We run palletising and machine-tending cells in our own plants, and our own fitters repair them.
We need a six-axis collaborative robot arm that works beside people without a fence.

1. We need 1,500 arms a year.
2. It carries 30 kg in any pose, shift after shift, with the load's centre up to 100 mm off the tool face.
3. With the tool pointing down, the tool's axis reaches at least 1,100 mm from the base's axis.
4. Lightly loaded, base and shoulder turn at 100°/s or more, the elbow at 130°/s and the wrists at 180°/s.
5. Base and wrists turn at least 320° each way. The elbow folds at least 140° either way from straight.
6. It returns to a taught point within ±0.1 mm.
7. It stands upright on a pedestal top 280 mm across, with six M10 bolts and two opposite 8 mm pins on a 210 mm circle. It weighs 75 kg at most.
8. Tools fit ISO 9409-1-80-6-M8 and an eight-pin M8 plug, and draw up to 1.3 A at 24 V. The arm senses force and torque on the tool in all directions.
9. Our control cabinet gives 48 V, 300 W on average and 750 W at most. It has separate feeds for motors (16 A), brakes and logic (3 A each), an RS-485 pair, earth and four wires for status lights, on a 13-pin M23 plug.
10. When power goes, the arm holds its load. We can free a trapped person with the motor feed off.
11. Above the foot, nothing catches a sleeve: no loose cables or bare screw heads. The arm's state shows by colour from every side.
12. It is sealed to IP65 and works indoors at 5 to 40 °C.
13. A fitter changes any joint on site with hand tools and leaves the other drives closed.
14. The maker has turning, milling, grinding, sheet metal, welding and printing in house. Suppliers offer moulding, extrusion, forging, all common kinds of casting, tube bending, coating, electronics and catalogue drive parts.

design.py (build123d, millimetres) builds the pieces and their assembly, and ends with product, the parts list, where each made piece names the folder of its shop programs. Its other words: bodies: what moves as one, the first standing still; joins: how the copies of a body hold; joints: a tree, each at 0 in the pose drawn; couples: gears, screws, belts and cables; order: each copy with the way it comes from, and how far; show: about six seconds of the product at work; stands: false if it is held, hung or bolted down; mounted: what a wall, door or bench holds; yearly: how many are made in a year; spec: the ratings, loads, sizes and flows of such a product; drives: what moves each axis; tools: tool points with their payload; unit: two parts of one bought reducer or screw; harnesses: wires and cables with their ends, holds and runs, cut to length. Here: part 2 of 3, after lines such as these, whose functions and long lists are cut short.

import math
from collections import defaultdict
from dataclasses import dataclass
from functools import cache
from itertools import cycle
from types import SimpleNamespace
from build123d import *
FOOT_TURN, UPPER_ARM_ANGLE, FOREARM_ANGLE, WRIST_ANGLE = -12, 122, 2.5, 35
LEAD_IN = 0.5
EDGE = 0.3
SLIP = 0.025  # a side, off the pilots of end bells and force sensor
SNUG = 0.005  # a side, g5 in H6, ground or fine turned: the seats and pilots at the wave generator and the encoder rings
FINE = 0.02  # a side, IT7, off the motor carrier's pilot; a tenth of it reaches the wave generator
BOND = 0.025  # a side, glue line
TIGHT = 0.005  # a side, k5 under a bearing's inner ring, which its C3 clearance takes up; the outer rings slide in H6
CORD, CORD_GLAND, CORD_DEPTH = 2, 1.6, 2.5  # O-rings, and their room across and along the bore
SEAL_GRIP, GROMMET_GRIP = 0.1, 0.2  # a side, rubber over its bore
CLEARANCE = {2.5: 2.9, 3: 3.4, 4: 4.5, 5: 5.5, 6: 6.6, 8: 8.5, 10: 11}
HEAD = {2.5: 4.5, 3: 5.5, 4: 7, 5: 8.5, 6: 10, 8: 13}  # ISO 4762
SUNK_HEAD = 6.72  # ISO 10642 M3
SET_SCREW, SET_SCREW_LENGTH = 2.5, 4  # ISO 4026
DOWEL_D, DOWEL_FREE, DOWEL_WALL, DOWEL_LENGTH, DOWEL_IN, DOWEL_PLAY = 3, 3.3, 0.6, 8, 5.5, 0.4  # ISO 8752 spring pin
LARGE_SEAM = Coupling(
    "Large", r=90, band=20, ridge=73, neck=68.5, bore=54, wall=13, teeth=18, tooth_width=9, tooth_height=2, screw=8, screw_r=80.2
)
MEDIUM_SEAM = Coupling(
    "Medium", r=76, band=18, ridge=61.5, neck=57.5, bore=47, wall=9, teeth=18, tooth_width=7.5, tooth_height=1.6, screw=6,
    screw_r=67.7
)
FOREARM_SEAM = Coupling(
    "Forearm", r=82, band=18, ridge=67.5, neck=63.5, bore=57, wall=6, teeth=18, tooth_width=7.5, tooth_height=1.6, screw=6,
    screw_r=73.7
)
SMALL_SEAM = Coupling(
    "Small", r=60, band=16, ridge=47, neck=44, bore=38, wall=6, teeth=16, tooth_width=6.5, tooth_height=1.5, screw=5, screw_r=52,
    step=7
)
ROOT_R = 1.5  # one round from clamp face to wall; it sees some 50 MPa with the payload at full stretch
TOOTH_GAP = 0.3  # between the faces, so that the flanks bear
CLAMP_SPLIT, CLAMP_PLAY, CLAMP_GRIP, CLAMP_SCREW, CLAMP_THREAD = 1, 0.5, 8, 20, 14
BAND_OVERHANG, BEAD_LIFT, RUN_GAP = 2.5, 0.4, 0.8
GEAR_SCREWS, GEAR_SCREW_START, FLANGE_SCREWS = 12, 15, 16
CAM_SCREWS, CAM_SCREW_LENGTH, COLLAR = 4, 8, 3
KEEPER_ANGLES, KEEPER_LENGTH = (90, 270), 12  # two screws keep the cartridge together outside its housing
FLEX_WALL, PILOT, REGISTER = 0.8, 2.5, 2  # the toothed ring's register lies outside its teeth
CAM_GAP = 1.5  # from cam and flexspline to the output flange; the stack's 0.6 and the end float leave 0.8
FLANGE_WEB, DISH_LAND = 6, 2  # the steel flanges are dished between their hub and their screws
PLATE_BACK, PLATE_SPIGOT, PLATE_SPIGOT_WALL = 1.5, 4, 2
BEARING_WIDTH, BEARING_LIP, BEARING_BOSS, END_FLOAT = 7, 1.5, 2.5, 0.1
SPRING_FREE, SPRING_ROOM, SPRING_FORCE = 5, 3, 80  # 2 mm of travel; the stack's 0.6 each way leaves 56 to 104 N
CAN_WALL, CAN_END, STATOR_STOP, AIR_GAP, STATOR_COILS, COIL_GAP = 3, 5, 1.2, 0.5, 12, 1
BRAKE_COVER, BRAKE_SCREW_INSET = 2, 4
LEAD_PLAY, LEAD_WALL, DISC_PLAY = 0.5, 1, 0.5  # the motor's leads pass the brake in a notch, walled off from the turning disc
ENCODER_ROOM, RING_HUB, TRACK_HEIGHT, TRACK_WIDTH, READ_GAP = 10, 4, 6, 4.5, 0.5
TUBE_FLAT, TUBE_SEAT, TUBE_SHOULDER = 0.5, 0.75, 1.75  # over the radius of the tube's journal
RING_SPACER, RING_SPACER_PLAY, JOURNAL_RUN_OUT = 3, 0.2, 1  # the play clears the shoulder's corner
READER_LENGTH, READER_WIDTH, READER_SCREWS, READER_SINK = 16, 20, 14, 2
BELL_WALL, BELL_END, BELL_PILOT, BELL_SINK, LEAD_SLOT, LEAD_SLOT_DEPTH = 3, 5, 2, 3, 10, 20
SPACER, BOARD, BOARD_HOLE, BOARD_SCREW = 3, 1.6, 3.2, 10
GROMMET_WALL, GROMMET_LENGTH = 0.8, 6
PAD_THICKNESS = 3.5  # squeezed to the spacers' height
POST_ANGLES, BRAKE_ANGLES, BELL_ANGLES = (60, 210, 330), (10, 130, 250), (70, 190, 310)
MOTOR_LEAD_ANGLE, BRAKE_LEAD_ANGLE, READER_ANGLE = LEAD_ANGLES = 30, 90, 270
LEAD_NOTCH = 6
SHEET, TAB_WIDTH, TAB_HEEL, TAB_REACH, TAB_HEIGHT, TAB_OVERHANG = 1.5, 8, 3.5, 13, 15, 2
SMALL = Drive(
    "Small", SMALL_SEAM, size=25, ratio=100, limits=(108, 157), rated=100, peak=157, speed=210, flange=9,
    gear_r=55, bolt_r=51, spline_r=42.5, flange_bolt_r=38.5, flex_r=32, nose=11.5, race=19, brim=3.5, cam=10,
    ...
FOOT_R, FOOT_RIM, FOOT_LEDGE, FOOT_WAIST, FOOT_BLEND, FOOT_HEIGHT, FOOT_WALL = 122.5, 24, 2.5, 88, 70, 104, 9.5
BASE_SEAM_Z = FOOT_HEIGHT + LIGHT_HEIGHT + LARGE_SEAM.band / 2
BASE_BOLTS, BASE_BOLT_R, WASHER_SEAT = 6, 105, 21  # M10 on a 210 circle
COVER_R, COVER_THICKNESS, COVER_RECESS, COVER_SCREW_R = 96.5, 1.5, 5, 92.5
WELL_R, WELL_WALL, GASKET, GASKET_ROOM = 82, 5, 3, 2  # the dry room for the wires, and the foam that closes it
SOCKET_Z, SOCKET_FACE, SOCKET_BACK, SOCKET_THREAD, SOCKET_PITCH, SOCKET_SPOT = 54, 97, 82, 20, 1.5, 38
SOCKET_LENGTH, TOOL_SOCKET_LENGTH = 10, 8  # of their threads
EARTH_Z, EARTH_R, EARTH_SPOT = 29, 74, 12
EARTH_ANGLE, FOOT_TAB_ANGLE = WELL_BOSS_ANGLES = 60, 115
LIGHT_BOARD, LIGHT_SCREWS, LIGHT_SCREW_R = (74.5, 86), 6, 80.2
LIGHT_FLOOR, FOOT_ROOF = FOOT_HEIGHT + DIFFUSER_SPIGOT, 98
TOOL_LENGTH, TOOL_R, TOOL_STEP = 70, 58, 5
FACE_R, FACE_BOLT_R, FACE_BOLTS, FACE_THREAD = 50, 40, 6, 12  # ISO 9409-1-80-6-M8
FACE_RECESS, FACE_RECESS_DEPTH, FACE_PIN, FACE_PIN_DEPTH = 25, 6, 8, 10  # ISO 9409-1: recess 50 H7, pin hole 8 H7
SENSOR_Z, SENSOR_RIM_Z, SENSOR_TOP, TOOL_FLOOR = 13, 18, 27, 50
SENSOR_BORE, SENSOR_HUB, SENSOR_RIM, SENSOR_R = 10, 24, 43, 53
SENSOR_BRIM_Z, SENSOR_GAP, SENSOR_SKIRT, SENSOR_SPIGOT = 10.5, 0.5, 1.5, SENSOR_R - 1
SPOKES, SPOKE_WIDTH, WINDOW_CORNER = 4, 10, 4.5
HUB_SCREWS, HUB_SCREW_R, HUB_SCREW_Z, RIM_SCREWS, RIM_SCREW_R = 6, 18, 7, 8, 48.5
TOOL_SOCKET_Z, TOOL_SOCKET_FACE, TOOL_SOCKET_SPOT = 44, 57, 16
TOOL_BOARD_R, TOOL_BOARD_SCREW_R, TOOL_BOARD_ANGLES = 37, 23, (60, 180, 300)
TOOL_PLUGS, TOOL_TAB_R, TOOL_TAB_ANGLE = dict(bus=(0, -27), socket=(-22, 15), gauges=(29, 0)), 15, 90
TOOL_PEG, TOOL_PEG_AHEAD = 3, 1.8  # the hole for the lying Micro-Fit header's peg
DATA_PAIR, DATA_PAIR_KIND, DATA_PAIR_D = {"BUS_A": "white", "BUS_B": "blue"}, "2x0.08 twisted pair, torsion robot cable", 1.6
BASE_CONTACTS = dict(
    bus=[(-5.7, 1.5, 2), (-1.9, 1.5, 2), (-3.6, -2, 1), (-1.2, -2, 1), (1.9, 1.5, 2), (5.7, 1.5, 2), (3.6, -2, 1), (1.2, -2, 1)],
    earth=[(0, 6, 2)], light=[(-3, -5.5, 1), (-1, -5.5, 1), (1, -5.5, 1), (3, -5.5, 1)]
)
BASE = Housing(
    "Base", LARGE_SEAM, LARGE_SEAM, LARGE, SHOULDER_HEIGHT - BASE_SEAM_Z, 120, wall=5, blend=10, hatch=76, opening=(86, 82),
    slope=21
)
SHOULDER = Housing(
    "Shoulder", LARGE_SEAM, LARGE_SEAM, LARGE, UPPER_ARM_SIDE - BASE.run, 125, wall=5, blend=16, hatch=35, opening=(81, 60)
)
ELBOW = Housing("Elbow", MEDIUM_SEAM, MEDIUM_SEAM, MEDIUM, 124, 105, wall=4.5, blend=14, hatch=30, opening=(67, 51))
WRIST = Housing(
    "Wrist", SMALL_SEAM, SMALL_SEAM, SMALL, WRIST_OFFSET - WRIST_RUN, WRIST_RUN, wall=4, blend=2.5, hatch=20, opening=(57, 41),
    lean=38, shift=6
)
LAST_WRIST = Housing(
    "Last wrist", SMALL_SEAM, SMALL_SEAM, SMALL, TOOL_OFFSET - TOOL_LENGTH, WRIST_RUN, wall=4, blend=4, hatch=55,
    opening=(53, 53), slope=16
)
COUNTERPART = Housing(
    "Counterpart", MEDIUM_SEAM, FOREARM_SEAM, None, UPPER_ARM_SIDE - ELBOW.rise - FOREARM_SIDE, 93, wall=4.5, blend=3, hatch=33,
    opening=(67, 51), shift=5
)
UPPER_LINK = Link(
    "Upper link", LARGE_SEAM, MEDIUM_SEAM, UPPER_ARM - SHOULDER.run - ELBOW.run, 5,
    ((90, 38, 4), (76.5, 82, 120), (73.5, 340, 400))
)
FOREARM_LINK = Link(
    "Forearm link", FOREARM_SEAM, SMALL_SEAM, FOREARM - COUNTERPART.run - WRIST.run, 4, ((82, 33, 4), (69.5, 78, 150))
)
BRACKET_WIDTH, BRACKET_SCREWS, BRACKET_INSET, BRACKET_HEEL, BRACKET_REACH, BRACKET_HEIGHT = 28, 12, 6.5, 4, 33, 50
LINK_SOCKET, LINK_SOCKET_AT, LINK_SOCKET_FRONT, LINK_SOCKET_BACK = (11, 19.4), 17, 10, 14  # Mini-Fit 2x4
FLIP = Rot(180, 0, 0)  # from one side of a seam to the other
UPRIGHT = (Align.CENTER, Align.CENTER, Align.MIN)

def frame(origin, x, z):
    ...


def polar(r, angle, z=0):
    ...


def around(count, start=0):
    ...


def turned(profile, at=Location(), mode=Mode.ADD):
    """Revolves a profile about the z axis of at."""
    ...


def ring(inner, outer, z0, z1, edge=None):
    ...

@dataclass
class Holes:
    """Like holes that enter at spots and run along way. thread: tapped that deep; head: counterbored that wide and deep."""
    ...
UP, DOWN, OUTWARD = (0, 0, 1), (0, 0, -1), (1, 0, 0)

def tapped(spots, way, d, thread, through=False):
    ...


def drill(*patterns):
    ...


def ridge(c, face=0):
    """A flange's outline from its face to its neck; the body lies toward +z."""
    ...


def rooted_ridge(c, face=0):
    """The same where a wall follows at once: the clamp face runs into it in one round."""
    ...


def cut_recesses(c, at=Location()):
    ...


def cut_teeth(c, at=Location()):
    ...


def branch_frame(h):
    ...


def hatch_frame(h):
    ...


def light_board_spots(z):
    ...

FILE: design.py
def make_light_board():
    with BuildPart() as board:
        with BuildSketch():
            Circle(LIGHT_BOARD[1])
            Circle(LIGHT_BOARD[0], mode=Mode.SUBTRACT)
            with Locations(*light_board_spots(0)):
                Circle(BOARD_HOLE / 2, mode=Mode.SUBTRACT)
        extrude(amount=BOARD)
    return board.part


def round_socket(thread, length, flats, collar, barrel, height, pins):
    """A front-mounted round socket: thread toward -z, mouth toward +z."""
    with BuildPart() as socket:
        with BuildSketch():
            RegularPolygon(flats / 2, 6, major_radius=False)
        extrude(amount=collar)
        turned([(0, -length), (thread / 2, -length, LEAD_IN), (thread / 2, collar / 2), (0, collar / 2)])
        turned(
            [
                (0, collar), (barrel / 2, collar), (barrel / 2, height, EDGE), (barrel * 0.4, height), (barrel * 0.4, height / 2),
                (0, height / 2)
            ]
        )
        for x, y, d in pins:
            with Locations((x, y, height / 2)):
                Cylinder(d / 2, height / 3, align=UPRIGHT)
    return socket.part


def make_base_socket():
    pins = [contact for contacts in BASE_CONTACTS.values() for contact in contacts]
    return round_socket(SOCKET_THREAD, SOCKET_LENGTH, flats=25, collar=5, barrel=23, height=24, pins=pins)  # M23 x 1


def make_tool_socket():
    pins = [(*polar(2, angle)[:2], 0.6) for angle in around(8)]
    return round_socket(8, TOOL_SOCKET_LENGTH, flats=10, collar=2, barrel=8, height=8, pins=pins)  # M8 x 1, IEC 61076-2-104


# ================================================================ drive: made pieces
def gear_holes(d, z, depth):
    return Holes(
        [polar(d.bolt_r, a, z) for a in around(GEAR_SCREWS, GEAR_SCREW_START)], UP, CLEARANCE[d.screw], depth, through=True
    )


def keeper_spots(d, z):
    return [polar(d.bolt_r, a, z) for a in KEEPER_ANGLES]


def output_flange_profile(d):
    c, z, hub, seat, pilot = d.seam, d.flange, d.bearing_r + BEARING_BOSS, d.tube_body_r + BOND, d.flex_r + REGISTER - SNUG
    outside = [
        *ridge(c, -c.tooth_height), (c.neck, z, EDGE), (pilot, z), (pilot, z + PILOT, LEAD_IN), (hub, z + PILOT),
        (hub, z + BEARING_WIDTH, EDGE)
    ]
    inside = [
        (d.bearing_r, z + BEARING_WIDTH, LEAD_IN), (d.bearing_r, z - SPRING_ROOM), (seat, z - SPRING_ROOM, LEAD_IN),
        (seat, d.tube_z)
    ]
    return [
        *outside, *inside, (d.way_r, d.tube_z), (d.way_r, TOOTH_GAP, EDGE), (d.teeth_r, TOOTH_GAP), (d.teeth_r, -c.tooth_height)
    ]


def flange_spots(d, z):
    return [polar(d.flange_bolt_r, a, z) for a in around(FLANGE_SCREWS)]


def output_flange_holes(d):
    head = HEAD[d.screw] + 0.5, d.head_z - TOOTH_GAP
    return [Holes(flange_spots(d, TOOTH_GAP), UP, CLEARANCE[d.screw], d.flange - TOOTH_GAP, head=head, through=True)]


def flange_dish(d):
    """Inner and outer radius, and floor."""
    return d.bearing_r + BEARING_BOSS, d.flex_r + REGISTER - DISH_LAND, d.flange + PILOT - FLANGE_WEB


def make_output_flange(d):
    inner, outer, floor = flange_dish(d)
    with BuildPart() as flange:
        turned(output_flange_profile(d))
        if d is not SMALL:
            turned([(inner, 0), (outer, 0), (outer, floor, 0, ROOT_R), (inner, floor, 0, ROOT_R)], mode=Mode.SUBTRACT)
        cut_teeth(d.seam)
        drill(*output_flange_holes(d))
    return flange.part


def snap_groove(d):
    """Root radius and width."""
    return d.journal_r - d.snap_ring[2], d.snap_ring[0] + END_FLOAT


def rotor_shaft_profile(d):
    journal, front, collar = d.journal_r + TIGHT, d.flange + BEARING_WIDTH, d.cam_bolt_r + 3.5
    end = d.motor_ring_z + RING_HUB
    nose = [
        (journal, d.flange, LEAD_IN), (journal, front), (d.seat_r - SNUG, front, EDGE), (d.seat_r - SNUG, d.collar_z),
        (collar, d.collar_z, EDGE)
    ]
    middle = [
        (collar, d.collar_z + COLLAR, EDGE), (d.land_r, d.collar_z + COLLAR), (d.land_r, d.stack_z, LEAD_IN),
        (d.seat_r - BOND, d.stack_z), (d.seat_r - BOND, d.rear_z, EDGE)
    ]
    root, width = snap_groove(d)
    tail = [
        (journal, d.rear_z), (journal, d.snap_z), (root, d.snap_z), (root, d.snap_z + width), (journal, d.snap_z + width),
        (journal, d.flat_z - LEAD_IN), (d.tail_r - SNUG, d.flat_z), (d.tail_r - SNUG, d.motor_ring_z),
        (d.motor_ring_r - SNUG, d.motor_ring_z), (d.motor_ring_r - SNUG, end, EDGE)
    ]
    return [*nose, *middle, *tail, (d.shaft_bore, end), (d.shaft_bore, d.flange)]


def cam_spots(d, z):
    return [polar(d.cam_bolt_r, a, z) for a in around(CAM_SCREWS, 45)]


def rotor_shaft_holes(d):
    return [Holes(cam_spots(d, d.collar_z), UP, CLEARANCE[3], COLLAR, through=True)]


def make_rotor_shaft(d):
    with BuildPart() as shaft:
        turned(rotor_shaft_profile(d))
        with Locations((0, 0, d.flat_z)), PolarLocations(d.flat, 2):
            Box(5, 2 * d.journal_r, d.brake, align=(Align.MIN, Align.CENTER, Align.MIN), mode=Mode.SUBTRACT)
        drill(*rotor_shaft_holes(d))
    return shaft.part


def input_seal_z(d):
    return d.can_z - d.input_seal[1]


def seal_plate_profile(d):
    seal, front, back = d.input_seal[0], input_seal_z(d) - 1, d.can_z + PLATE_BACK
    nose, tip, recess = d.brim_z + FLEX_WALL + 0.7, d.can_z + PLATE_SPIGOT, d.stator_r - PLATE_SPIGOT_WALL
    pilot, spigot = d.throat - SNUG, d.stator_r + BOND - FINE
    gear_side = [(seal + 3, front, EDGE), (seal + 3, nose), (pilot, nose, EDGE), (pilot, d.plate_z), (d.gear_r, d.plate_z)]
    motor_side = [(d.gear_r, d.can_z), (spigot, d.can_z), (spigot, tip, EDGE), (recess, tip), (recess, back)]
    return [*gear_side, *motor_side, (d.land_r + 1, back), (d.land_r + 1, d.can_z), (seal, d.can_z), (seal, front, LEAD_IN)]


def seal_plate_holes(d):
    return [gear_holes(d, d.plate_z, d.plate), Holes(keeper_spots(d, d.plate_z), UP, CLEARANCE[3], d.plate, through=True)]


def make_seal_plate(d):
    with BuildPart() as plate:
        turned(seal_plate_profile(d))
        drill(*seal_plate_holes(d))
    return plate.part


def motor_carrier_profile(d):
    rim, can, boss, pilot, bore = d.gear_r, d.stator_r + CAN_WALL, d.bearing_r + BEARING_BOSS, d.throat - 0.1, d.stator_r + BOND
    top, floor, lip, stop = d.snap_z - LEAD_IN, d.rear_z - END_FLOAT, d.bearing_r - BEARING_LIP, d.stack_z + d.stack
    outside = [
        (rim, d.can_z, EDGE), (rim, d.ledge_z, EDGE), (pilot, d.ledge_z), (pilot, d.ledge_z + PILOT, LEAD_IN),
        (can, d.ledge_z + PILOT), (can, d.brake_z - BELL_PILOT, LEAD_IN), (d.bell_bore - SLIP, d.brake_z - BELL_PILOT),
        (d.bell_bore - SLIP, d.brake_z, EDGE)
    ]
    end = [
        (boss, d.brake_z), (boss, top, LEAD_IN), (d.bearing_r, top, LEAD_IN), (d.bearing_r, floor), (lip, floor), (lip, d.end_z)
    ]
    return [
        *outside, *end, (d.stator_r - STATOR_STOP, d.end_z), (d.stator_r - STATOR_STOP, stop), (bore, stop),
        (bore, d.can_z, LEAD_IN)
    ]


def brake_spots(d, z, angles=BRAKE_ANGLES):
    return [polar(d.brake_r - BRAKE_SCREW_INSET, a, z) for a in angles]


def post_spots(d, z):
    """The board's screws: three at its rim and one between the plugs."""
    return [*[polar(d.post_r, a, z) for a in POST_ANGLES], (d.tab_r, 0, z)]


def stator_key_hole(d):
    """A set screw stands in the stator's groove, and clocks its leads to their hole."""
    return tapped([(d.stator_r + CAN_WALL, 0, d.stack_z + d.stack / 2)], (-1, 0, 0), SET_SCREW, CAN_WALL + 0.1, through=True)


def motor_carrier_holes(d):
    """In the flange, and in the end wall."""
    flange = [
        gear_holes(d, d.can_z, d.can_flange),
        Holes(keeper_spots(d, d.can_z), UP, CLEARANCE[3], d.can_flange, through=True),
        Holes([polar(d.bolt_r, 180, d.can_z)], UP, DOWEL_D + DOWEL_PLAY, d.can_flange, through=True),
    ]
    end = [
        tapped(brake_spots(d, d.brake_z, BRAKE_ANGLES + BELL_ANGLES), DOWN, 3, CAN_END, through=True),
        Holes([polar(d.lead_r, MOTOR_LEAD_ANGLE, d.brake_z)], DOWN, d.lead_hole, CAN_END, through=True),
    ]
    return flange, end


def make_motor_carrier(d):
    with BuildPart() as carrier:
        turned(motor_carrier_profile(d))
        for side in motor_carrier_holes(d):
            drill(*side)
        drill(stator_key_hole(d))
        with Locations(*keeper_spots(d, d.ledge_z)):
            CounterSinkHole(CLEARANCE[3] / 2, SUNK_HEAD / 2 + 0.1, d.can_flange, 90)
    return carrier.part


def cable_tube_profile(d):
    """Its foot stands on the floor of the output flange's seat; then come the ring's shoulder and seat, and the journal."""
    seat, journal = d.output_ring_r - SNUG, d.tube_r - SNUG
    shoulder, step = d.output_ring_z - RING_SPACER, d.roof_z - JOURNAL_RUN_OUT
    return [
        (d.way_r, d.tube_z, EDGE), (d.tube_body_r, d.tube_z, LEAD_IN), (d.tube_body_r, shoulder), (seat, shoulder),
        (seat, step, EDGE), (journal, step), (journal, d.tube_end_z, EDGE), (d.way_r, d.tube_end_z, EDGE)
    ]


def make_cable_tube(d):
    with BuildPart() as tube:
        turned(cable_tube_profile(d))
        with Locations((d.tube_r + TUBE_FLAT, 0, d.output_ring_z)):
            Box(TUBE_SEAT, d.tube_r, ENCODER_ROOM, align=(Align.MIN, Align.CENTER, Align.MIN), mode=Mode.SUBTRACT)
    return tube.part


def ring_spacer_name(d):
    return "Narrow ring spacer" if d is SMALL else "Wide ring spacer"


def ring_spacer_profile(d):
    return ring(d.output_ring_r + RING_SPACER_PLAY, d.tube_body_r, 0, RING_SPACER)


def make_ring_spacer(d):
    with BuildPart() as spacer:
        turned(ring_spacer_profile(d))
    return spacer.part


def reader_frame(d, z):
    return Rot(0, 0, READER_ANGLE) * Pos(d.reader_r, 0, z)


def reader_spots(d, z):
    return [tuple((reader_frame(d, z) * Pos(0, side * READER_SCREWS / 2)).position) for side in (1, -1)]


def end_bell_profile(d):
    (_, seat, width), mouth = d.tube_bearing_sizes, d.brake_z - BELL_PILOT
    bore = [(seat - 1, d.bell_z), (seat - 1, d.roof_z + width), (seat, d.roof_z + width), (seat, d.roof_z, EDGE)]
    return [(d.board_r, mouth), (d.board_r, d.bell_z, LEAD_IN), *bore, (d.bell_bore, d.roof_z), (d.bell_bore, mouth, EDGE)]


def end_bell_holes(d):
    return [
        Holes(brake_spots(d, d.bell_z, BELL_ANGLES), DOWN, CLEARANCE[3], BELL_END, head=(6, BELL_SINK), through=True),
        Holes(reader_spots(d, d.bell_z), DOWN, CLEARANCE[2.5], BELL_END, head=(5, READER_SINK), through=True),
        tapped(post_spots(d, d.bell_z), DOWN, 3, BELL_END, through=True),
    ]


def make_end_bell(d):
    with BuildPart() as bell:
        turned(end_bell_profile(d))
        with BuildSketch(*[Plane.XY.offset(d.bell_z).rotated((0, 0, angle)) for angle in LEAD_ANGLES]):  # the plugs pass these
            SlotCenterPoint((d.board_r, 0), (d.lead_r, 0), LEAD_SLOT)
        extrude(amount=-LEAD_SLOT_DEPTH, mode=Mode.SUBTRACT)
        drill(*end_bell_holes(d))
    return bell.part


def tab_frames(d, z):
    """The tie tabs on a drive board: over the cable tube, and at the rim toward the branch."""
    return Pos(d.tab_r, 0, z), Rot(0, 0, POST_ANGLES[-1]) * Pos(d.post_r, 0, z) * Rot(0, 0, 180)


def make_drive_board(d):
    """It has a way for the bus in the middle, and notches for the leads."""
    notches = zip(LEAD_ANGLES, (d.lead_r, d.notch_r, d.notch_r), (d.lead_hole, LEAD_NOTCH, LEAD_NOTCH))
    with BuildPart() as board:
        with BuildSketch():
            SlotCenterPoint((d.stretch / 2, 0), (0, 0), 2 * d.board_r)
            Circle(d.tube_r, mode=Mode.SUBTRACT)
            for angle, r, width in notches:
                SlotCenterPoint(polar(d.throat, angle)[:2], polar(r, angle)[:2], width, mode=Mode.SUBTRACT)
            with Locations(*post_spots(d, 0)):
                Circle(BOARD_HOLE / 2, mode=Mode.SUBTRACT)
        extrude(amount=BOARD)
    return board.part


# ================================================================ drive: bought units
def raceway(d, play=0):
    """The crossed rollers' V, from the gear's front to its back."""
    middle, depth = d.race_z + 0.6 * d.race, d.race / 6
    return [(d.spline_r + play, middle - depth), (d.spline_r + depth + play, middle), (d.spline_r + play, middle + depth)]


def make_outer_race(d):
    seal, width = d.output_seal
    with BuildPart() as race:
        front = [(d.spline_r + 0.05, d.race_z + width), (seal, d.race_z + width), (seal, d.race_z), (d.gear_r, d.race_z, EDGE)]
        turned([*front, (d.gear_r, d.brim_z), (d.spline_r + 0.05, d.brim_z), *raceway(d, 0.05)[::-1]])
        drill(gear_holes(d, d.race_z, d.race), Holes(keeper_spots(d, d.brim_z), DOWN, CLEARANCE[3], 6))
    return race.part


def spline_holes(d):
    return Holes(flange_spots(d, d.flange), UP, d.screw, d.screw + 6)


def make_circular_spline(d):
    back, register, mesh = d.brim_z - 1, d.flex_r + REGISTER, d.collar_z - d.cam
    with BuildPart() as spline:
        bore = [(d.flex_r + 1.5, back), (d.flex_r + 1.5, d.collar_z), (d.flex_r, d.collar_z), (d.flex_r, mesh), (register, mesh)]
        turned([(register, d.flange, EDGE), (d.spline_r, d.flange, EDGE), *raceway(d), (d.spline_r, back), *bore])
        drill(spline_holes(d))
    return spline.part


def make_flexspline(d):
    outer, mouth = d.flex_r - 0.2, d.collar_z - d.cam
    with BuildPart() as flex:
        brim = [(d.gear_r, d.brim_z), (d.gear_r, d.plate_z), (d.throat, d.plate_z, EDGE), (d.throat, d.brim_z + FLEX_WALL)]
        turned(
            [
                (outer - FLEX_WALL, mouth), (outer, mouth), (outer, d.brim_z, 0, 1), *brim,
                (outer - FLEX_WALL, d.brim_z + FLEX_WALL, 0, 1 + FLEX_WALL)
            ]
        )
        drill(gear_holes(d, d.brim_z, d.brim), Holes(keeper_spots(d, d.brim_z), UP, 3, d.brim))
    return flex.part


def make_wave_generator(d):
    """The oval cam with its thin ball bearing."""
    major, z = d.flex_r - FLEX_WALL - 0.3, d.collar_z - d.cam
    with BuildPart() as cam:
        with BuildSketch(Plane.XY.offset(z)):
            Ellipse(major, major * (1 - 2 / d.ratio))
            Circle(d.seat_r, mode=Mode.SUBTRACT)
        extrude(amount=d.cam)
        turned(ring(0, d.bearing_r + BEARING_BOSS + CAM_GAP, z, d.flange + BEARING_WIDTH + CAM_GAP), mode=Mode.SUBTRACT)
        for face in (z, d.collar_z):
            turned(ring(0.86 * major, 0.94 * major, face - 2, face + 2), mode=Mode.SUBTRACT)
        drill(Holes(cam_spots(d, d.collar_z), DOWN, 3, 7))
    return cam.part


def make_stator(d):
    bore, yoke = d.rotor_r + AIR_GAP, d.stator_r - 3.5
    with BuildPart() as stator:
        turned(ring(bore, d.stator_r, 0, d.stack, EDGE))
        with BuildSketch(*[Plane(polar(bore + 1, a, d.stack / 2), x_dir=UP, z_dir=polar(1, a)) for a in around(STATOR_COILS)]):
            RectangleRounded(d.stack + 2 * d.coil, bore * 0.48, d.coil / 2)
        extrude(amount=yoke - bore - 1)
        with Locations((d.stator_r, 0, 0)):
            Box(2 * (SET_SCREW_LENGTH - CAN_WALL), SET_SCREW + 0.1, d.stack, align=UPRIGHT, mode=Mode.SUBTRACT)
    return stator.part


def make_rotor(d, poles=14):
    with BuildPart() as rotor:
        turned(ring(d.seat_r, d.rotor_r, 0, d.stack, EDGE))
        with PolarLocations(d.rotor_r, poles):
            Box(5, 1.5, d.stack, align=UPRIGHT, mode=Mode.SUBTRACT)
    return rotor.part


def bearing_ring(bore, outer, width, inner):
    third, middle, half = (outer - bore) / 3, width / 2, width / 5
    seat, face = (bore, bore + third - 0.1) if inner else (outer, bore + third - 0.07)
    with BuildPart() as race:
        groove = [(face, middle - half), (face - third / 2, middle, 0, half), (face, middle + half)]
        turned([(seat, 0, EDGE), (face, 0), *groove, (face, width), (seat, width, EDGE)])
    return race.part


def make_inner_ring(sizes):
    return bearing_ring(*sizes, inner=True)


def make_outer_ring(sizes):
    return bearing_ring(*sizes, inner=False)


def make_wave_spring(d, strip=0.4, bite=0.2):
    """It is squeezed from SPRING_FREE to SPRING_ROOM, and presses on the front bearing's outer ring."""
    r = d.bearing_r - 0.4
    with BuildPart() as spring:
        with BuildSketch(Plane.XZ):
            with BuildLine():
                low = ThreePointArc((-r, -bite), (0, SPRING_ROOM - strip), (r, -bite))
                high = ThreePointArc((-r, strip - bite), (0, SPRING_ROOM), (r, strip - bite))
                Line(low @ 0, high @ 0)
                Line(low @ 1, high @ 1)
            make_face()
        extrude(amount=r + 1, both=True)
        turned(ring(r - 2.5, r - 0.1, -1, SPRING_ROOM + 1), mode=Mode.INTERSECT)
    return spring.part


def make_snap_ring(d):
    (root, _), (thickness, width, _) = snap_groove(d), d.snap_ring
    with BuildPart() as clip:
        turned(ring(root, root + width, 0, thickness))
        with Locations((root, 0, 0)):
            Box(3 * width, 2, thickness, align=UPRIGHT, mode=Mode.SUBTRACT)
    return clip.part


def make_lip_seal(shaft_r, bore_r, width):
    """Its back lies on z = width; the lip is 0.15 under the shaft."""
    t, outer_r = (bore_r - shaft_r) / 4, bore_r + SEAL_GRIP
    with BuildPart() as seal:
        lip = [(shaft_r + t / 2, width), (shaft_r - 0.15, t), (shaft_r + t, t / 2), (shaft_r + 1.5 * t, width - t)]
        turned([*lip, (outer_r - t, width - t), (outer_r - t, 0), (outer_r, 0), (outer_r, width, EDGE)])
    return seal.part


def make_brake(d):
    """Magnet body, spring-loaded armature and cover plate, with the slot for the disc between the last two."""
    top, bore, seat = d.brake - BRAKE_COVER, d.journal_r + 3, d.bearing_r + BEARING_BOSS + 0.1
    boss, slot, under = d.snap_z - d.brake_z, d.disc_r + DISC_PLAY, top - d.disc - 0.2
    with BuildPart() as brake:
        outside = [
            (seat, 0, LEAD_IN), (d.brake_r, 0), (d.brake_r, d.magnet), (d.brake_r - 0.5, d.magnet), (d.brake_r - 0.5, top),
            (d.brake_r, top), (d.brake_r, d.brake)
        ]
        turned([*outside, (bore, d.brake), (bore, top), (slot, top), (slot, under), (bore, under), (bore, boss), (seat, boss)])
        drill(Holes(brake_spots(d, d.brake), DOWN, CLEARANCE[3], d.brake, head=(6, d.brake - d.magnet)))
        drill(Holes(brake_spots(d, 0, BELL_ANGLES), UP, CLEARANCE[3], d.brake))
        drill(Holes([polar(d.lead_r, MOTOR_LEAD_ANGLE)], UP, d.brake_notch, d.brake))
    return brake.part


def make_brake_disc(d):
    with BuildSketch() as bore:
        Circle(d.tail_r + 0.05)
        Rectangle(2 * d.flat + 0.1, 3 * d.journal_r, mode=Mode.INTERSECT)
    with BuildPart() as disc:
        Cylinder(d.disc_r, d.disc, align=UPRIGHT)
        extrude(bore.sketch, d.disc, mode=Mode.SUBTRACT)
    return disc.part


def ring_screw_holes(d):
    """The motor ring's set screw bears on a flat of the shaft, and the output ring's on the cable tube's flat."""
    low, high = READ_GAP + RING_HUB / 2, (TRACK_HEIGHT + ENCODER_ROOM - READ_GAP) / 2
    return [
        Holes([(d.flat, 0, low)], OUTWARD, SET_SCREW, d.hub_r + 2 * TRACK_WIDTH + READ_GAP - d.flat),
        Holes([(d.way_r, 0, high)], OUTWARD, SET_SCREW, d.hub_r - d.way_r),
    ]


def make_motor_ring(d):
    """Its track stands round the output ring's, and level with it."""
    inner, hub = d.hub_r + TRACK_WIDTH + READ_GAP, READ_GAP + RING_HUB
    with BuildPart() as track:
        rim = [(inner + TRACK_WIDTH, READ_GAP), (inner + TRACK_WIDTH, TRACK_HEIGHT), (inner, TRACK_HEIGHT), (inner, hub)]
        turned([(d.motor_ring_r, READ_GAP, EDGE), *rim, (d.motor_ring_r, hub)])
        drill(ring_screw_holes(d)[0])
    return track.part


def make_output_ring(d):
    under, top, rim = RING_HUB + 2 * READ_GAP, ENCODER_ROOM - READ_GAP, d.hub_r + TRACK_WIDTH
    with BuildPart() as track:
        hub = [(d.hub_r, TRACK_HEIGHT), (d.hub_r, top), (d.output_ring_r, top)]
        turned([(d.output_ring_r, under, EDGE), (rim, under), (rim, TRACK_HEIGHT), *hub])
        drill(ring_screw_holes(d)[1])
    return track.part


READER_HEIGHT = ENCODER_ROOM - TRACK_HEIGHT - READ_GAP


def make_encoder_reader():
    with BuildPart() as reader:
        with BuildSketch():
            RectangleRounded(READER_LENGTH, READER_WIDTH, 2)
            with GridLocations(1, READER_SCREWS, 1, 2):
                Circle(2.5 / 2, mode=Mode.SUBTRACT)
        extrude(amount=-READER_HEIGHT)
    return reader.part


def make_grommet(d):
    """Its bore lets the bus plug through, latch and all."""
    bore, sleeve, rim = d.way_r - GROMMET_WALL, d.way_r + GROMMET_GRIP, d.tube_r - GROMMET_GRIP
    with BuildPart() as grommet:
        collar = [(bore, -1.5, 0, 1), (rim, -1.5), (rim, 0)]
        turned([*collar, (sleeve, 0), (sleeve, GROMMET_LENGTH, LEAD_IN), (bore, GROMMET_LENGTH)])
    return grommet.part


def make_thermal_pad(d):
    with BuildPart() as pad:
        Box(*d.pad[2:], PAD_THICKNESS, align=UPRIGHT)
    return pad.part


def make_spacer():
    with BuildPart() as spacer:
        turned(ring(BOARD_HOLE / 2, 3, 0, SPACER))
    return spacer.part


def make_screw(d, length):
    with BuildPart() as screw:
        turned([(0, -length), (d / 2, -length, EDGE), (d / 2, 0), (HEAD[d] / 2, 0), (HEAD[d] / 2, d, d / 10), (0, d)])
        with BuildSketch(Plane.XY.offset(d)):
            RegularPolygon(0.4 * d, 6, major_radius=False)
        extrude(amount=-0.55 * d, mode=Mode.SUBTRACT)
    return screw.part


def make_set_screw():
    with BuildPart() as screw:
        turned([(0, -SET_SCREW_LENGTH), (SET_SCREW / 2, -SET_SCREW_LENGTH, LEAD_IN), (SET_SCREW / 2, 0), (0, 0)])
        with BuildSketch():
            RegularPolygon(0.65, 6, major_radius=False)
        extrude(amount=-2, mode=Mode.SUBTRACT)
    return screw.part


def make_keeper_screw():
    with BuildPart() as screw:
        turned([(0, -KEEPER_LENGTH), (1.5, -KEEPER_LENGTH, EDGE), (1.5, 1.5 - SUNK_HEAD / 2), (SUNK_HEAD / 2, 0), (0, 0)])
        with BuildSketch():
            RegularPolygon(1, 6, major_radius=False)
        extrude(amount=-1.2, mode=Mode.SUBTRACT)
    return screw.part


def make_dowel():
    with BuildPart() as dowel:
        r, bore = DOWEL_FREE / 2, DOWEL_FREE / 2 - DOWEL_WALL
        turned([(bore, 0), (r, 0, EDGE), (r, DOWEL_LENGTH, EDGE), (bore, DOWEL_LENGTH)])
        with Locations((r, 0, 0)):
            Box(DOWEL_D, 1, DOWEL_LENGTH, align=UPRIGHT, mode=Mode.SUBTRACT)
    return dowel.part


# ================================================================ tool end
def hub_spots(z):
    return [polar(HUB_SCREW_R, a, z) for a in around(HUB_SCREWS, 30)]


def rim_spots(z):
    return [polar(RIM_SCREW_R, a, z) for a in around(RIM_SCREWS, 22.5)]


def tool_board_spots(z):
    """Three screws well inside the rim, and the tie tab's."""
    return [*[polar(TOOL_BOARD_SCREW_R, a, z) for a in TOOL_BOARD_ANGLES], polar(TOOL_TAB_R, -TOOL_TAB_ANGLE, z)]


def tool_board_holes():
    """The same spots from the board's own side, which looks toward the sensor."""
    return [(x, -y, 0) for x, y, _ in tool_board_spots(0)]


def tool_tab_frame(z):
    return Rot(0, 0, TOOL_TAB_ANGLE) * Pos(TOOL_TAB_R, 0, z)


def sensor_base_profile():
    c, pilot = SMALL_SEAM, SENSOR_BORE - SLIP
    outside = [
        *rooted_ridge(c), (TOOL_R, c.band / 2, EDGE), (TOOL_R, SENSOR_BRIM_Z, EDGE), (SENSOR_SPIGOT, SENSOR_BRIM_Z),
        (SENSOR_SPIGOT, SENSOR_Z, EDGE), (pilot, SENSOR_Z), (pilot, SENSOR_Z + PILOT, LEAD_IN)
    ]
    return [
        *outside, (SENSOR_BORE - 2, SENSOR_Z + PILOT, EDGE), (SENSOR_BORE - 2, HUB_SCREW_Z, 1), (c.bore, HUB_SCREW_Z), (c.bore, 0)
    ]


def sensor_base_holes():
    floor = SENSOR_Z - HUB_SCREW_Z
    return [
        Holes(hub_spots(HUB_SCREW_Z), UP, CLEARANCE[6], floor, through=True),
        Holes([(HUB_SCREW_R, 0, HUB_SCREW_Z)], UP, DOWEL_D + DOWEL_PLAY, floor, through=True)
    ]


def make_sensor_base():
    with BuildPart() as base:
        turned(sensor_base_profile())
        cut_recesses(SMALL_SEAM)
        drill(*sensor_base_holes())
    return base.part


def sensor_gasket_radii():
    return SENSOR_SPIGOT, TOOL_R - SENSOR_SKIRT - SENSOR_GAP

def sensor_body_profile():
    rim = SENSOR_R - SLIP
    return [
        (SENSOR_BORE, SENSOR_Z, LEAD_IN), (SENSOR_HUB, SENSOR_Z, EDGE), (SENSOR_HUB, SENSOR_RIM_Z), (rim, SENSOR_RIM_Z, EDGE),
        (rim, SENSOR_TOP, LEAD_IN), (SENSOR_BORE, SENSOR_TOP, LEAD_IN)
    ]


def sensor_windows():
    with BuildSketch() as windows:
        Circle(SENSOR_RIM)
        Circle(SENSOR_HUB + 1, mode=Mode.SUBTRACT)
        with PolarLocations(SENSOR_R / 2, SPOKES):
            Rectangle(SENSOR_R, SPOKE_WIDTH, mode=Mode.SUBTRACT)
        fillet(windows.vertices(), WINDOW_CORNER)
    return windows.sketch


def sensor_body_holes():
    hub, rim = SENSOR_TOP - SENSOR_Z, SENSOR_TOP - SENSOR_RIM_Z
    return [
        tapped(hub_spots(SENSOR_Z), UP, 6, hub, through=True),
        Holes(rim_spots(SENSOR_RIM_Z), UP, CLEARANCE[4], rim, through=True),
        Holes([(HUB_SCREW_R, 0, SENSOR_Z)], UP, DOWEL_D, hub, through=True),
        Holes([(RIM_SCREW_R, 0, SENSOR_RIM_Z)], UP, DOWEL_D, rim, through=True),
    ]


def make_sensor_body():
    with BuildPart() as sensor:
        turned(sensor_body_profile())
        extrude(sensor_windows(), SENSOR_TOP, UP, mode=Mode.SUBTRACT)
        drill(*sensor_body_holes())
    return sensor.part


GAUGE_LEAD = (0, -SENSOR_RIM + 9, 1.5)


def make_gauge_foil():
    with BuildPart() as foil:
        with BuildSketch():
            Circle(SENSOR_HUB + 0.5)
            with PolarLocations(SENSOR_RIM / 2, SPOKES):
                Rectangle(SENSOR_RIM - 4, SPOKE_WIDTH - 2)
            Circle(SENSOR_HUB - 2.5, mode=Mode.SUBTRACT)
        extrude(amount=0.3)
        with Locations(GAUGE_LEAD[:2]):
            Box(4, 13, GAUGE_LEAD[2], align=UPRIGHT)
    return foil.part


def tool_flange_profile():
    mouth, step, recess = SENSOR_BRIM_Z + SENSOR_GAP, TOOL_LENGTH - TOOL_STEP, TOOL_LENGTH - FACE_RECESS_DEPTH
    skirt, seat = TOOL_R - SENSOR_SKIRT, SENSOR_BRIM_Z + GASKET_ROOM
    outside = [
        (TOOL_R, mouth, EDGE), (TOOL_R, step, 1), (FACE_R, step), (FACE_R, TOOL_LENGTH, LEAD_IN),
        (FACE_RECESS, TOOL_LENGTH, LEAD_IN), (FACE_RECESS, recess), (0, recess)
    ]
    return [
        *outside, (0, TOOL_FLOOR), (SENSOR_RIM + 1, TOOL_FLOOR), (SENSOR_RIM + 1, SENSOR_TOP), (SENSOR_R, SENSOR_TOP),
        (SENSOR_R, seat, LEAD_IN), (skirt, seat), (skirt, mouth, EDGE)
    ]


def tool_flange_holes():
    """In the face, from inside, and for the socket."""
    face = [
        tapped([polar(FACE_BOLT_R, a, TOOL_LENGTH) for a in around(FACE_BOLTS, 30)], DOWN, 8, FACE_THREAD),
        Holes([polar(FACE_BOLT_R, 180, TOOL_LENGTH)], DOWN, FACE_PIN, FACE_PIN_DEPTH, reamed=True),
    ]
    inside = [
        tapped(rim_spots(SENSOR_TOP), UP, 4, 9), Holes([(RIM_SCREW_R, 0, SENSOR_TOP)], UP, DOWEL_D + DOWEL_PLAY, 4),
        tapped(tool_board_spots(TOOL_FLOOR), UP, 3, 7)
    ]
    socket = [
        Holes([(-TOOL_R, 0, TOOL_SOCKET_Z)], (1, 0, 0), TOOL_SOCKET_SPOT, TOOL_R - TOOL_SOCKET_FACE),
        tapped([(-TOOL_SOCKET_FACE, 0, TOOL_SOCKET_Z)], (1, 0, 0), 8, TOOL_SOCKET_FACE - SENSOR_RIM, through=True),
    ]
    return face, inside, socket


def make_tool_flange():
    with BuildPart() as flange:
        turned(tool_flange_profile())
        for side in tool_flange_holes():
            drill(*side)
    return flange.part


def make_tool_board(peg=True):
    with BuildPart() as board:
        Cylinder(TOOL_BOARD_R, BOARD, align=UPRIGHT)
        with Locations(*tool_board_holes()):
            Hole(BOARD_HOLE / 2)
        if peg:
            with Locations(Vector(TOOL_PLUGS["bus"]) + (0, TOOL_PEG_AHEAD)):
                Hole(TOOL_PEG / 2)
    return board.part


# ================================================================ the arm
def heading(angle):
    return Vector(math.cos(math.radians(angle)), 0, math.sin(math.radians(angle)))


def point(at, p=(0, 0, 0)):
    return [round(v, 4) for v in (at * Pos(p)).position]


def way(at, v=UP):
    return [round(w, 6) for w in (at * Pos(v)).position - at.position]


SIDE, ALONG_UPPER, ALONG_FOREARM = Vector(0, 1, 0), heading(UPPER_ARM_ANGLE), heading(FOREARM_ANGLE)
ALONG_WRIST, ALONG_TOOL = heading(WRIST_ANGLE), heading(WRIST_ANGLE - 90)

# Each frame starts where the one before it ends.
AT_FOOT = Rot(0, 0, FOOT_TURN)
AT_BASE = frame((0, 0, BASE_SEAM_Z), SIDE, UP)
AT_SHOULDER = frame((AT_BASE * branch_frame(BASE)).position, ALONG_UPPER, SIDE)
AT_UPPER_LINK = AT_SHOULDER * branch_frame(SHOULDER) * FLIP
AT_ELBOW = AT_UPPER_LINK * Pos(0, 0, UPPER_LINK.length) * branch_frame(ELBOW).inverse()
AT_COUNTERPART = frame(AT_ELBOW.position, ALONG_FOREARM, -SIDE)
AT_FOREARM_LINK = AT_COUNTERPART * branch_frame(COUNTERPART) * FLIP
AT_WRIST_1 = AT_FOREARM_LINK * Pos(0, 0, FOREARM_LINK.length) * branch_frame(WRIST).inverse()
AT_WRIST_2 = frame(AT_WRIST_1.position, -ALONG_WRIST, SIDE) * branch_frame(WRIST).inverse()
AT_WRIST_3 = frame(AT_WRIST_2.position, -ALONG_TOOL, ALONG_WRIST) * branch_frame(LAST_WRIST).inverse()
AT_TOOL = AT_WRIST_3 * FLIP
AT_BASE_SOCKET = AT_FOOT * frame((0, SOCKET_FACE, SOCKET_Z), (1, 0, 0), (0, 1, 0))
AT_TOOL_SOCKET = AT_TOOL * frame((-TOOL_SOCKET_FACE, 0, TOOL_SOCKET_Z), (0, 1, 0), (-1, 0, 0))


def axis(name, housing, at, body, output, output_body, sense):
    """sense is 1 where the output flange is the moving side."""
    return SimpleNamespace(
        name=name, housing=housing, drive=housing.drive, at=at, body=body, output=output * FLIP, output_body=output_body,
        sense=sense, rotor=f"{name} rotor"
    )


AXES = J1, J2, J3, J4, J5, J6 = (
    axis("base", BASE, AT_BASE, "shoulder link", AT_FOOT * Pos(0, 0, BASE_SEAM_Z) * FLIP, "foot", -1),
    axis("shoulder", SHOULDER, AT_SHOULDER, "upper arm", AT_BASE * branch_frame(BASE), "shoulder link", -1),
    axis("elbow", ELBOW, AT_ELBOW, "upper arm", AT_COUNTERPART, "forearm", 1),
    axis("wrist 1", WRIST, AT_WRIST_1, "forearm", AT_WRIST_2 * branch_frame(WRIST), "first wrist link", 1),
    axis("wrist 2", WRIST, AT_WRIST_2, "first wrist link", AT_WRIST_3 * branch_frame(LAST_WRIST), "second wrist link", 1),
    axis("wrist 3", LAST_WRIST, AT_WRIST_3, "second wrist link", AT_TOOL, "tool end", 1),
)

places, bodies, joins, order = defaultdict(list), defaultdict(list, foot=[]), [], []


def fit(piece, at, body):
    """Places one copy and gives its name."""
    places[piece].append(at)
    bodies[body].append(f"{piece}-{len(places[piece])}")
    return bodies[body][-1]


def fit_all(piece, at, spots, body, up=UP):
    return [fit(piece, at * Plane(spot, z_dir=up).location, body) for spot in spots]


def put(copies, at=None, side=UP, travel=60):
    step = {"put": [copies] if isinstance(copies, str) else copies}
    return step | ({"from": way(at, side), "travel": travel} if at is not None else {})


def group(name, *steps):
    order.append({"group": name, "steps": list(steps)})
    return f"@{name}"


def fit_tab(at, body, head=Pos(0, 0, SHEET), length=BOARD_SCREW):
    return SimpleNamespace(at=at, copy=fit("Tie tab", at, body), screw=fit(f"Screw M3x{length}", at * head, body))


def fit_joint(j):
    """A drive cartridge, built from the gear backward and screwed into its housing."""
    d, at, out = j.drive, j.at, j.output

    def fixed(piece, z=0):
        return fit(f"{d.name} {piece}", at * Pos(0, 0, z), j.body)

    def fast(piece, z=0):
        return fit(f"{d.name} {piece}", at * Pos(0, 0, z), j.rotor)

    def slow(piece, z=0, turn=Location()):
        return fit(f"{d.name} {piece}", out * Pos(0, 0, z) * turn, j.output_body)

    race, flexspline = fixed("crossed roller race"), fixed("flexspline")
    spline, j.cam = slow("circular spline"), fast("wave generator")
    output_seal = fit(f"{d.name} output seal", at * Pos(0, 0, d.race_z + d.output_seal[1]) * FLIP, j.body)
    shaft, j.magnets = fast("rotor shaft"), fast("rotor", d.stack_z)
    cam_screws = fit_all(f"Screw M3x{CAM_SCREW_LENGTH}", at, cam_spots(d, d.collar_z + COLLAR), j.rotor)
    j.flange, tube = slow("output flange"), slow("cable tube")
    grommets = slow("grommet", TOOTH_GAP), slow("grommet", d.tube_end_z, FLIP)
    front = [fast("bearing inner ring", d.flange), slow("bearing outer ring", d.flange)]
    rear = [fast("bearing inner ring", d.rear_z), fixed("bearing outer ring", d.rear_z)]
    spring, snap_ring = slow("wave spring", d.flange, FLIP), fast("snap ring", d.snap_z)
    angles = around(GEAR_SCREWS, GEAR_SCREW_START)
    flange_screws = fit_all(f"Screw M{d.screw}x{d.flange_screw}", out, flange_spots(d, d.head_z), j.output_body, DOWN)
    gear_screws = fit_all(f"Screw M{d.screw}x{d.gear_screw}", at, [polar(d.bolt_r, a, d.race_z) for a in angles], j.body, DOWN)
    plate, input_seal = fixed("seal plate"), fixed("input seal", input_seal_z(d))
    carrier, j.stator = fixed("motor carrier"), fixed("stator", d.stack_z)
    keepers = fit_all("Keeper screw", at, keeper_spots(d, d.ledge_z - 0.1), j.body)
    j.brake, disc = fixed("brake", d.brake_z), fast("brake disc", d.encoder_z - BRAKE_COVER - d.disc - 0.1)
    brake_screws = fit_all(f"Screw M3x{d.magnet + CAN_END}", at, brake_spots(d, d.brake_z + d.magnet), j.body)
    motor_ring, output_ring = fast("motor encoder ring", d.encoder_z), slow("output encoder ring", d.encoder_z)
    ring_spacer = fit(ring_spacer_name(d), out * Pos(0, 0, d.output_ring_z - RING_SPACER), j.output_body)
    (_, _, low), (_, _, high) = (holes.spots[0] for holes in ring_screw_holes(d))
    key, motor_grub, output_grub = (
        fit_all("Set screw", on, spots, body, OUTWARD)
        for on, spots, body in (
            (at, stator_key_hole(d).spots, j.body), (at, [(d.flat + SET_SCREW_LENGTH, 0, d.encoder_z + low)], j.rotor),
            (out, [(d.hub_r, 0, d.encoder_z + high)], j.output_body)
        )
    )
    bell, j.reader = fixed("end bell"), fit("Encoder reader", at * reader_frame(d, d.roof_z), j.body)
    steady = [slow("tube bearing inner ring", d.roof_z), fixed("tube bearing outer ring", d.roof_z)]
    bell_screws = fit_all(f"Screw M3x{d.bell_screw}", at, brake_spots(d, d.bell_z - BELL_SINK, BELL_ANGLES), j.body)
    reader_screws = fit_all("Screw M2.5x6", at, reader_spots(d, d.bell_z - READER_SINK), j.body)
    pad = fit(f"{d.name} thermal pad", at * Pos(*d.pad[:2], d.bell_z), j.body)
    spacers, j.board = fit_all("Board spacer", at, post_spots(d, d.bell_z), j.body), fixed("drive board", d.board_z)
    # The tab at the rim is fitted where another joint turns in the branch
    seats = tab_frames(d, d.board_z + BOARD)[: 2 if j in (J1, J5, J6) else 1]
    j.tabs = [fit_tab(at * seat, j.body) for seat in seats]
    board_screws = fit_all(f"Screw M3x{BOARD_SCREW}", at, post_spots(d, d.board_z + BOARD)[: -len(seats)], j.body)
    j.shell, slide = fit(f"{j.housing.name} housing", at, j.body), fixed("slide ring", d.seam.edge + RUN_GAP)
    slide_seal = fixed("slide ring seal", j.housing.mouth_z + CORD_DEPTH / 2)
    dowel = fit("Dowel", at * Pos(polar(d.bolt_r, 180, d.ledge_z + DOWEL_IN - DOWEL_LENGTH)), j.body)

    pressed = [
        (front[0], shaft), (rear[0], shaft), (output_seal, race), (input_seal, plate), (dowel, j.shell), (grommets[0], tube),
        (grommets[1], tube), (slide_seal, slide), (slide_seal, j.shell)
    ]
    # Retaining compound; the pad sticks by its own back
    bonded = [(j.stator, carrier), (j.magnets, shaft), (tube, j.flange), (steady[1], bell), (pad, bell)]
    joins.extend([[*pair, "press"] for pair in pressed] + [[*pair, "glue"] for pair in bonded])

    def behind(*items):
        return [put(item, at, UP, d.board_z) for item in items]

    def ahead(*items):
        return [put(item, at, DOWN, d.board_z + 40) for item in items]

    output = group(f"{j.name} output", put(j.flange), *behind(tube, spring), *ahead(grommets[0]))
    wall = group(f"{j.name} seal plate", put(plate), *ahead(input_seal))
    motor = group(f"{j.name} motor", put(carrier), put(key, at, OUTWARD), *ahead(j.stator))
    head = group(f"{j.name} end bell", put(bell), *ahead(steady, j.reader), *behind(reader_screws, pad))
    # Gear and shaft's nose stand in one jig. The motor slides down a mandrel that sits on the rear journal and in the carrier's
    # bore, so the magnets can't touch the stator. Each bearing is pressed on while the shaft's other end is bare and backed up.
    cartridge = group(
        f"{j.name} cartridge",
        put([race, flexspline, spline, j.cam]),
        *behind(shaft, cam_screws, wall, j.magnets, motor, keepers, rear, snap_ring),
        *ahead(front, output_seal),
        *behind([j.brake, disc], brake_screws),
        *ahead(output, flange_screws),
        *behind(motor_ring), put(motor_grub, at, OUTWARD), *behind(ring_spacer, output_ring), put(output_grub, out, OUTWARD),
        *behind(head, bell_screws, grommets[1], spacers, j.board, [tab.copy for tab in j.tabs]),
        *behind(board_screws + [tab.screw for tab in j.tabs]),
    )
    j.wired_after, j.housed, j.driven = board_screws[0], slide, spline if j.sense > 0 else flexspline
    j.group = group(f"{j.name} joint", put(j.shell), *ahead(dowel, cartridge, gear_screws, slide_seal, slide))


def fit_seam(c, at, body, flanges, toothed):
    """Two clamp halves and their screws; the band is stretched over them."""
    sides = (at, at * Rot(0, 0, 180))
    halves = [fit(f"{c.name} clamp half", side, body) for side in sides]
    screws = [fit_all(f"Screw M{c.screw}x{CLAMP_SCREW}", side, [(c.screw_r, CLAMP_GRIP, 0)], body, (0, 1, 0)) for side in sides]
    joins.extend([half, flange, "clamp"] for half in halves for flange in flanges)
    order.extend(put(copy, side, (0, 1, 0), c.r) for copy, side in zip(halves + screws, sides * 2))
    # The band waits on a neighbour from before the flanges meet; only its last move is listed
    order.append(put(fit(f"{c.name} band", at if toothed else at * FLIP, body)) | {"in_place": "opened"})


def fit_cap(h, at, body, shell):
    hatch, name = at * hatch_frame(h), f"{h.name} {'lid' if h.slope else 'cap'}"
    seal, cap = fit(f"{name} seal", hatch, body), fit(name, hatch, body)
    joins.append([cap, shell, "snap"])  # the ramps hold some 60 N and the O-ring as much again; a cap weighs 1 N at most
    order.extend([put(seal, hatch), put(cap, hatch)])


def fit_link(k, at, body):
    seat = at * Pos(k.lower.bore - BRACKET_INSET, 0, k.ledge_z) * FLIP
    link = SimpleNamespace(tube=fit(k.name, at, body), bracket=fit("Socket bracket", seat, body), seat=seat)
    link.socket_at = seat * Pos(-LINK_SOCKET_AT, 0, SHEET) * FLIP
    link.socket = fit("Link socket", link.socket_at, body)
    screws = fit_all("Screw M3x8", seat, [(0, s * BRACKET_SCREWS / 2, SHEET) for s in (1, -1)], body)
    joins.append([link.socket, link.bracket, "snap"])
    socket = group(f"{k.name} socket", put(link.bracket), put(link.socket, at))
    link.group = group(k.name, put(link.tube), put(socket, at, DOWN), put(screws, at, DOWN))
    return link


def fit_foot():
    at, board_z = AT_FOOT, LIGHT_FLOOR + SPACER
    foot = SimpleNamespace(
        casting=fit("Foot", at, "foot"), socket=fit("Base socket", AT_BASE_SOCKET, "foot"),
        board=fit("Light board", at * Pos(0, 0, board_z), "foot")
    )
    foot.earth = fit_all("Screw M4x8", at, [polar(EARTH_R, EARTH_ANGLE, EARTH_Z + 1)], "foot", DOWN)[0]
    foot.tab = fit_tab(at * Rot(0, 0, FOOT_TAB_ANGLE) * Pos(EARTH_R, 0, EARTH_Z - SHEET), "foot", FLIP, 8)
    spacers = fit_all("Board spacer", at, light_board_spots(LIGHT_FLOOR), "foot")
    screws = fit_all("Screw M3x10", at, light_board_spots(board_z + BOARD), "foot")
    diffuser = fit("Diffuser", at * Pos(0, 0, FOOT_HEIGHT), "foot")
    seal = put(fit("Diffuser seal", at * Pos(0, 0, FOOT_HEIGHT + CORD_DEPTH / 2), "foot")) | {"in_place": "opened"}
    order.extend([put(foot.casting), put(foot.socket, AT_BASE_SOCKET), seal])
    order.extend(put(item, at, DOWN) for item in (foot.tab.copy, foot.tab.screw, foot.earth))
    order.extend(put(item, at) for item in (spacers, foot.board, screws, diffuser))
    return foot


def fit_foot_cover():
    z = COVER_RECESS - COVER_THICKNESS
    cover = fit("Foot cover", AT_FOOT * Pos(0, 0, z), "foot")
    screws = fit_all("Screw M3x8", AT_FOOT, [polar(COVER_SCREW_R, a, z) for a in around(BASE_BOLTS)], "foot", DOWN)
    stuck_on = [fit(piece, AT_FOOT * Pos(0, 0, COVER_RECESS), "foot") for piece in ("Foot gasket", "Vent membrane")]
    joins.extend([copy, cover, "glue"] for copy in stuck_on)  # by their adhesive backs
    lid = group("foot cover", put(cover), put(stuck_on, AT_FOOT))
    order.extend([put(lid, AT_FOOT, DOWN), put(screws, AT_FOOT, DOWN)])


def fit_tool_end():
    at, body, board_z = AT_TOOL, "tool end", TOOL_FLOOR - SPACER
    flange, sensor = fit("Tool flange", at, body), fit("Sensor body", at, body)
    tool = SimpleNamespace(base=fit("Sensor base", at, body), socket=fit("Tool socket", AT_TOOL_SOCKET, body))
    tool.gauges, tool.board = (
        fit("Gauge foil", at * Pos(0, 0, SENSOR_TOP), body), fit("Tool board", at * Pos(0, 0, board_z) * FLIP, body)
    )
    gasket = fit("Sensor gasket", at * Pos(0, 0, SENSOR_BRIM_Z), body)
    spacers = fit_all("Board spacer", at, tool_board_spots(board_z), body)
    tool.tab = fit_tab(at * Pos(0, 0, board_z) * FLIP * tool_tab_frame(BOARD), body)
    board_screws = [*fit_all("Screw M3x10", at, tool_board_spots(board_z - BOARD)[:-1], body, DOWN), tool.tab.screw]
    dowels = fit_all(
        "Dowel", at, [(HUB_SCREW_R, 0, SENSOR_Z + DOWEL_IN - DOWEL_LENGTH), (RIM_SCREW_R, 0, SENSOR_TOP - DOWEL_IN)], body
    )
    rim_screws, hub_screws = (
        fit_all("Screw M4x16", at, rim_spots(SENSOR_RIM_Z), body, DOWN),
        fit_all("Screw M6x16", at, hub_spots(HUB_SCREW_Z), body, DOWN)
    )
    joins.extend([[tool.gauges, sensor, "glue"], *[[dowel, sensor, "press"] for dowel in dowels]])
    gauged = group("force sensor", put(sensor), put(dowels[0], at, DOWN), put([dowels[1], tool.gauges], at))
    sealed = group("sensor base", put(tool.base), put(gasket, at))
    inside = (spacers, tool.board, tool.tab.copy, board_screws, gauged, rim_screws, sealed, hub_screws)
    tool.group = group("tool end", put(flange), put(tool.socket, AT_TOOL_SOCKET), *[put(item, at, DOWN) for item in inside])
    tool.wired_after = board_screws[0]
    return tool


# The modules are built aside, with flange sealant on the gears' faces, heat paste under the end bells and the cable tubes
# bonded in a centring jig. They are then clamped on from the foot outward.
for joint in AXES:
    fit_joint(joint)
UPPER, FORE = fit_link(UPPER_LINK, AT_UPPER_LINK, "upper arm"), fit_link(FOREARM_LINK, AT_FOREARM_LINK, "forearm")
TOOL = fit_tool_end()
FOOT, BEND = fit_foot(), fit("Counterpart housing", AT_COUNTERPART, "forearm")
for module, coupling, seam, carried_by, mated in (
    (J1.group, LARGE_SEAM, J1.output, "foot", (FOOT.casting, J1.flange)),
    (J2.group, LARGE_SEAM, J2.output, "shoulder link", (J1.shell, J2.flange)),
    (UPPER.group, LARGE_SEAM, AT_UPPER_LINK, "upper arm", (J2.shell, UPPER.tube)),
    (J3.group, MEDIUM_SEAM, AT_ELBOW * branch_frame(ELBOW), "upper arm", (UPPER.tube, J3.shell)),
    (BEND, MEDIUM_SEAM, AT_COUNTERPART, "forearm", (J3.flange, BEND)),
    (FORE.group, FOREARM_SEAM, AT_FOREARM_LINK, "forearm", (BEND, FORE.tube)),
    (J4.group, SMALL_SEAM, AT_WRIST_1 * branch_frame(WRIST), "forearm", (FORE.tube, J4.shell)),
    (J5.group, SMALL_SEAM, J4.output * FLIP, "first wrist link", (J4.flange, J5.shell)),
    (J6.group, SMALL_SEAM, J5.output * FLIP, "second wrist link", (J5.flange, J6.shell)),
    (TOOL.group, SMALL_SEAM, AT_TOOL, "tool end", (J6.flange, TOOL.base)),
):
    order.append(put(module, seam))
    fit_seam(coupling, seam, carried_by, mated, toothed=module in (J1.group, J2.group, UPPER.group, FORE.group))
fit_foot_cover()
fit_cap(COUNTERPART, AT_COUNTERPART, "forearm", BEND)
for joint in AXES:
    fit_cap(joint.housing, joint.at, joint.body, joint.shell)


# ================================================================ wiring
# Rails. Three of 48 V come from the control box, through the base socket and from drive board to drive board, with one return
# and a twisted RS-485 pair that ends on the tool board in 120 ohms.
#   +48V feeds the motor bridges alone, on two wires and two contacts a pole. The box limits it to 16 A, and plans moves within
#   that; with the other rails each AWG16 return then carries 9.5 A. An 8 A fuse on the elbow's board guards the wrists' AWG20.
#   The box's brake chopper lies on the arm's side of the contactors, and each board has a suppressor.
#   BRAKE_48V, 1.6 A, fused 3 A in the box, feeds the brakes and each board's 12 V, 0.1 A for the gate drivers.
#   LOGIC_48V, 1.3 A, fused 3 A in the box, feeds two 3.3 V supplies on each drive board, one a processor, each with its own fuse
#   and clamp, and the tool board's 24 V. That gives the tool socket 1.5 A, and 2 A for seconds, through a resettable fuse and a
#   shunt; on more, the tool board's controller switches the converter off.
# Each joint. Motor: three half bridges with four-wire shunts, plug J3, motor lead; at low speed a phase carries several times
# the rail's current. The large motors' thermistor: the supervisor, plug J6, thermistor lead.
# Brake: a 1 A fuse, the supervisor's high-side switch and the controller's low-side one; each conducts only while its processor
# sends pulses, and both read the coil back; plug J4, brake lead. The supervisor also reads encoders and currents, enables the
# 12 V, and has a bus transceiver of its own: the box stops the arm if either processor of a joint falls silent.
# Both encoders: SPI, plug J5, encoder lead. Bus: plug J1 through the cable tube, plug J2 through the branch.
# Tool end. Gauges: three bridge converters, plug J3. Tool socket: two outputs, two inputs and two analogue inputs, plug J2.
# Foot. Light ring: 48 V and three returns, which the control box fuses and switches. Earth: from the PE contact to a screw.
# Stop. The pendant's button and its two contactors belong to the control box; they cut +48V and BRAKE_48V. No motor can feed
# BRAKE_48V, so the gates lose their supply, each coil empties into a 26 V suppressor and the springs close all six brakes.
# To free a person, the box gives BRAKE_48V alone and one brake at a time is pulsed open. The arm has no fan.
# Joints. The bus crosses each as loose, fine-stranded wires, tied on both sides; the data pair has a lay of 20 and no jacket.
HEAVY_PLUG, LIGHT_PLUG, SIGNAL_PLUG = 24, 18, 8  # from a board to where the wires leave its plugs
HEAVY_CONTACT, LIGHT_CONTACT = 11, 8.5  # amps of the high-current contacts: Mini-Fit Plus on AWG16, and Micro-Fit
TAPED, TIED = 4, 3.3  # from a wall or a tab to the middle of the bundle that it holds
harnesses = []


def harness(name, after, first, last, via, wires, holds=None, pins=None, **words):
    """One run between two ends. wires: net, size with colour and amps, in the order of the pins; pins: the first end's, if
    they differ."""
    ways = [(pins[pin - 1] if pins else pin, pin, *wire) for pin, wire in enumerate(wires, 1)]
    listed = [[net, f"a.{a}", f"b.{b}", size, amps] for a, b, net, size, amps in ways if net not in DATA_PAIR]
    cores = [[net, str(a), str(b), colour, amps] for a, b, net, colour, amps in ways if net in DATA_PAIR]
    pair = {"kind": DATA_PAIR_KIND, "d": DATA_PAIR_D, "from": "a", "to": "b", "cores": cores}
    harnesses.append(
        {
            "name": name, "after": after, "ends": {"a": first, "b": last}, "holds": holds or {},
            "runs": [{"via": ["a", *via, "b"], **words}], "wires": listed, **({"cables": [pair]} if cores else {})
        }
    )


def plug(unit, ref, **words):
    return {"board": unit.board, "ref": ref, **words}
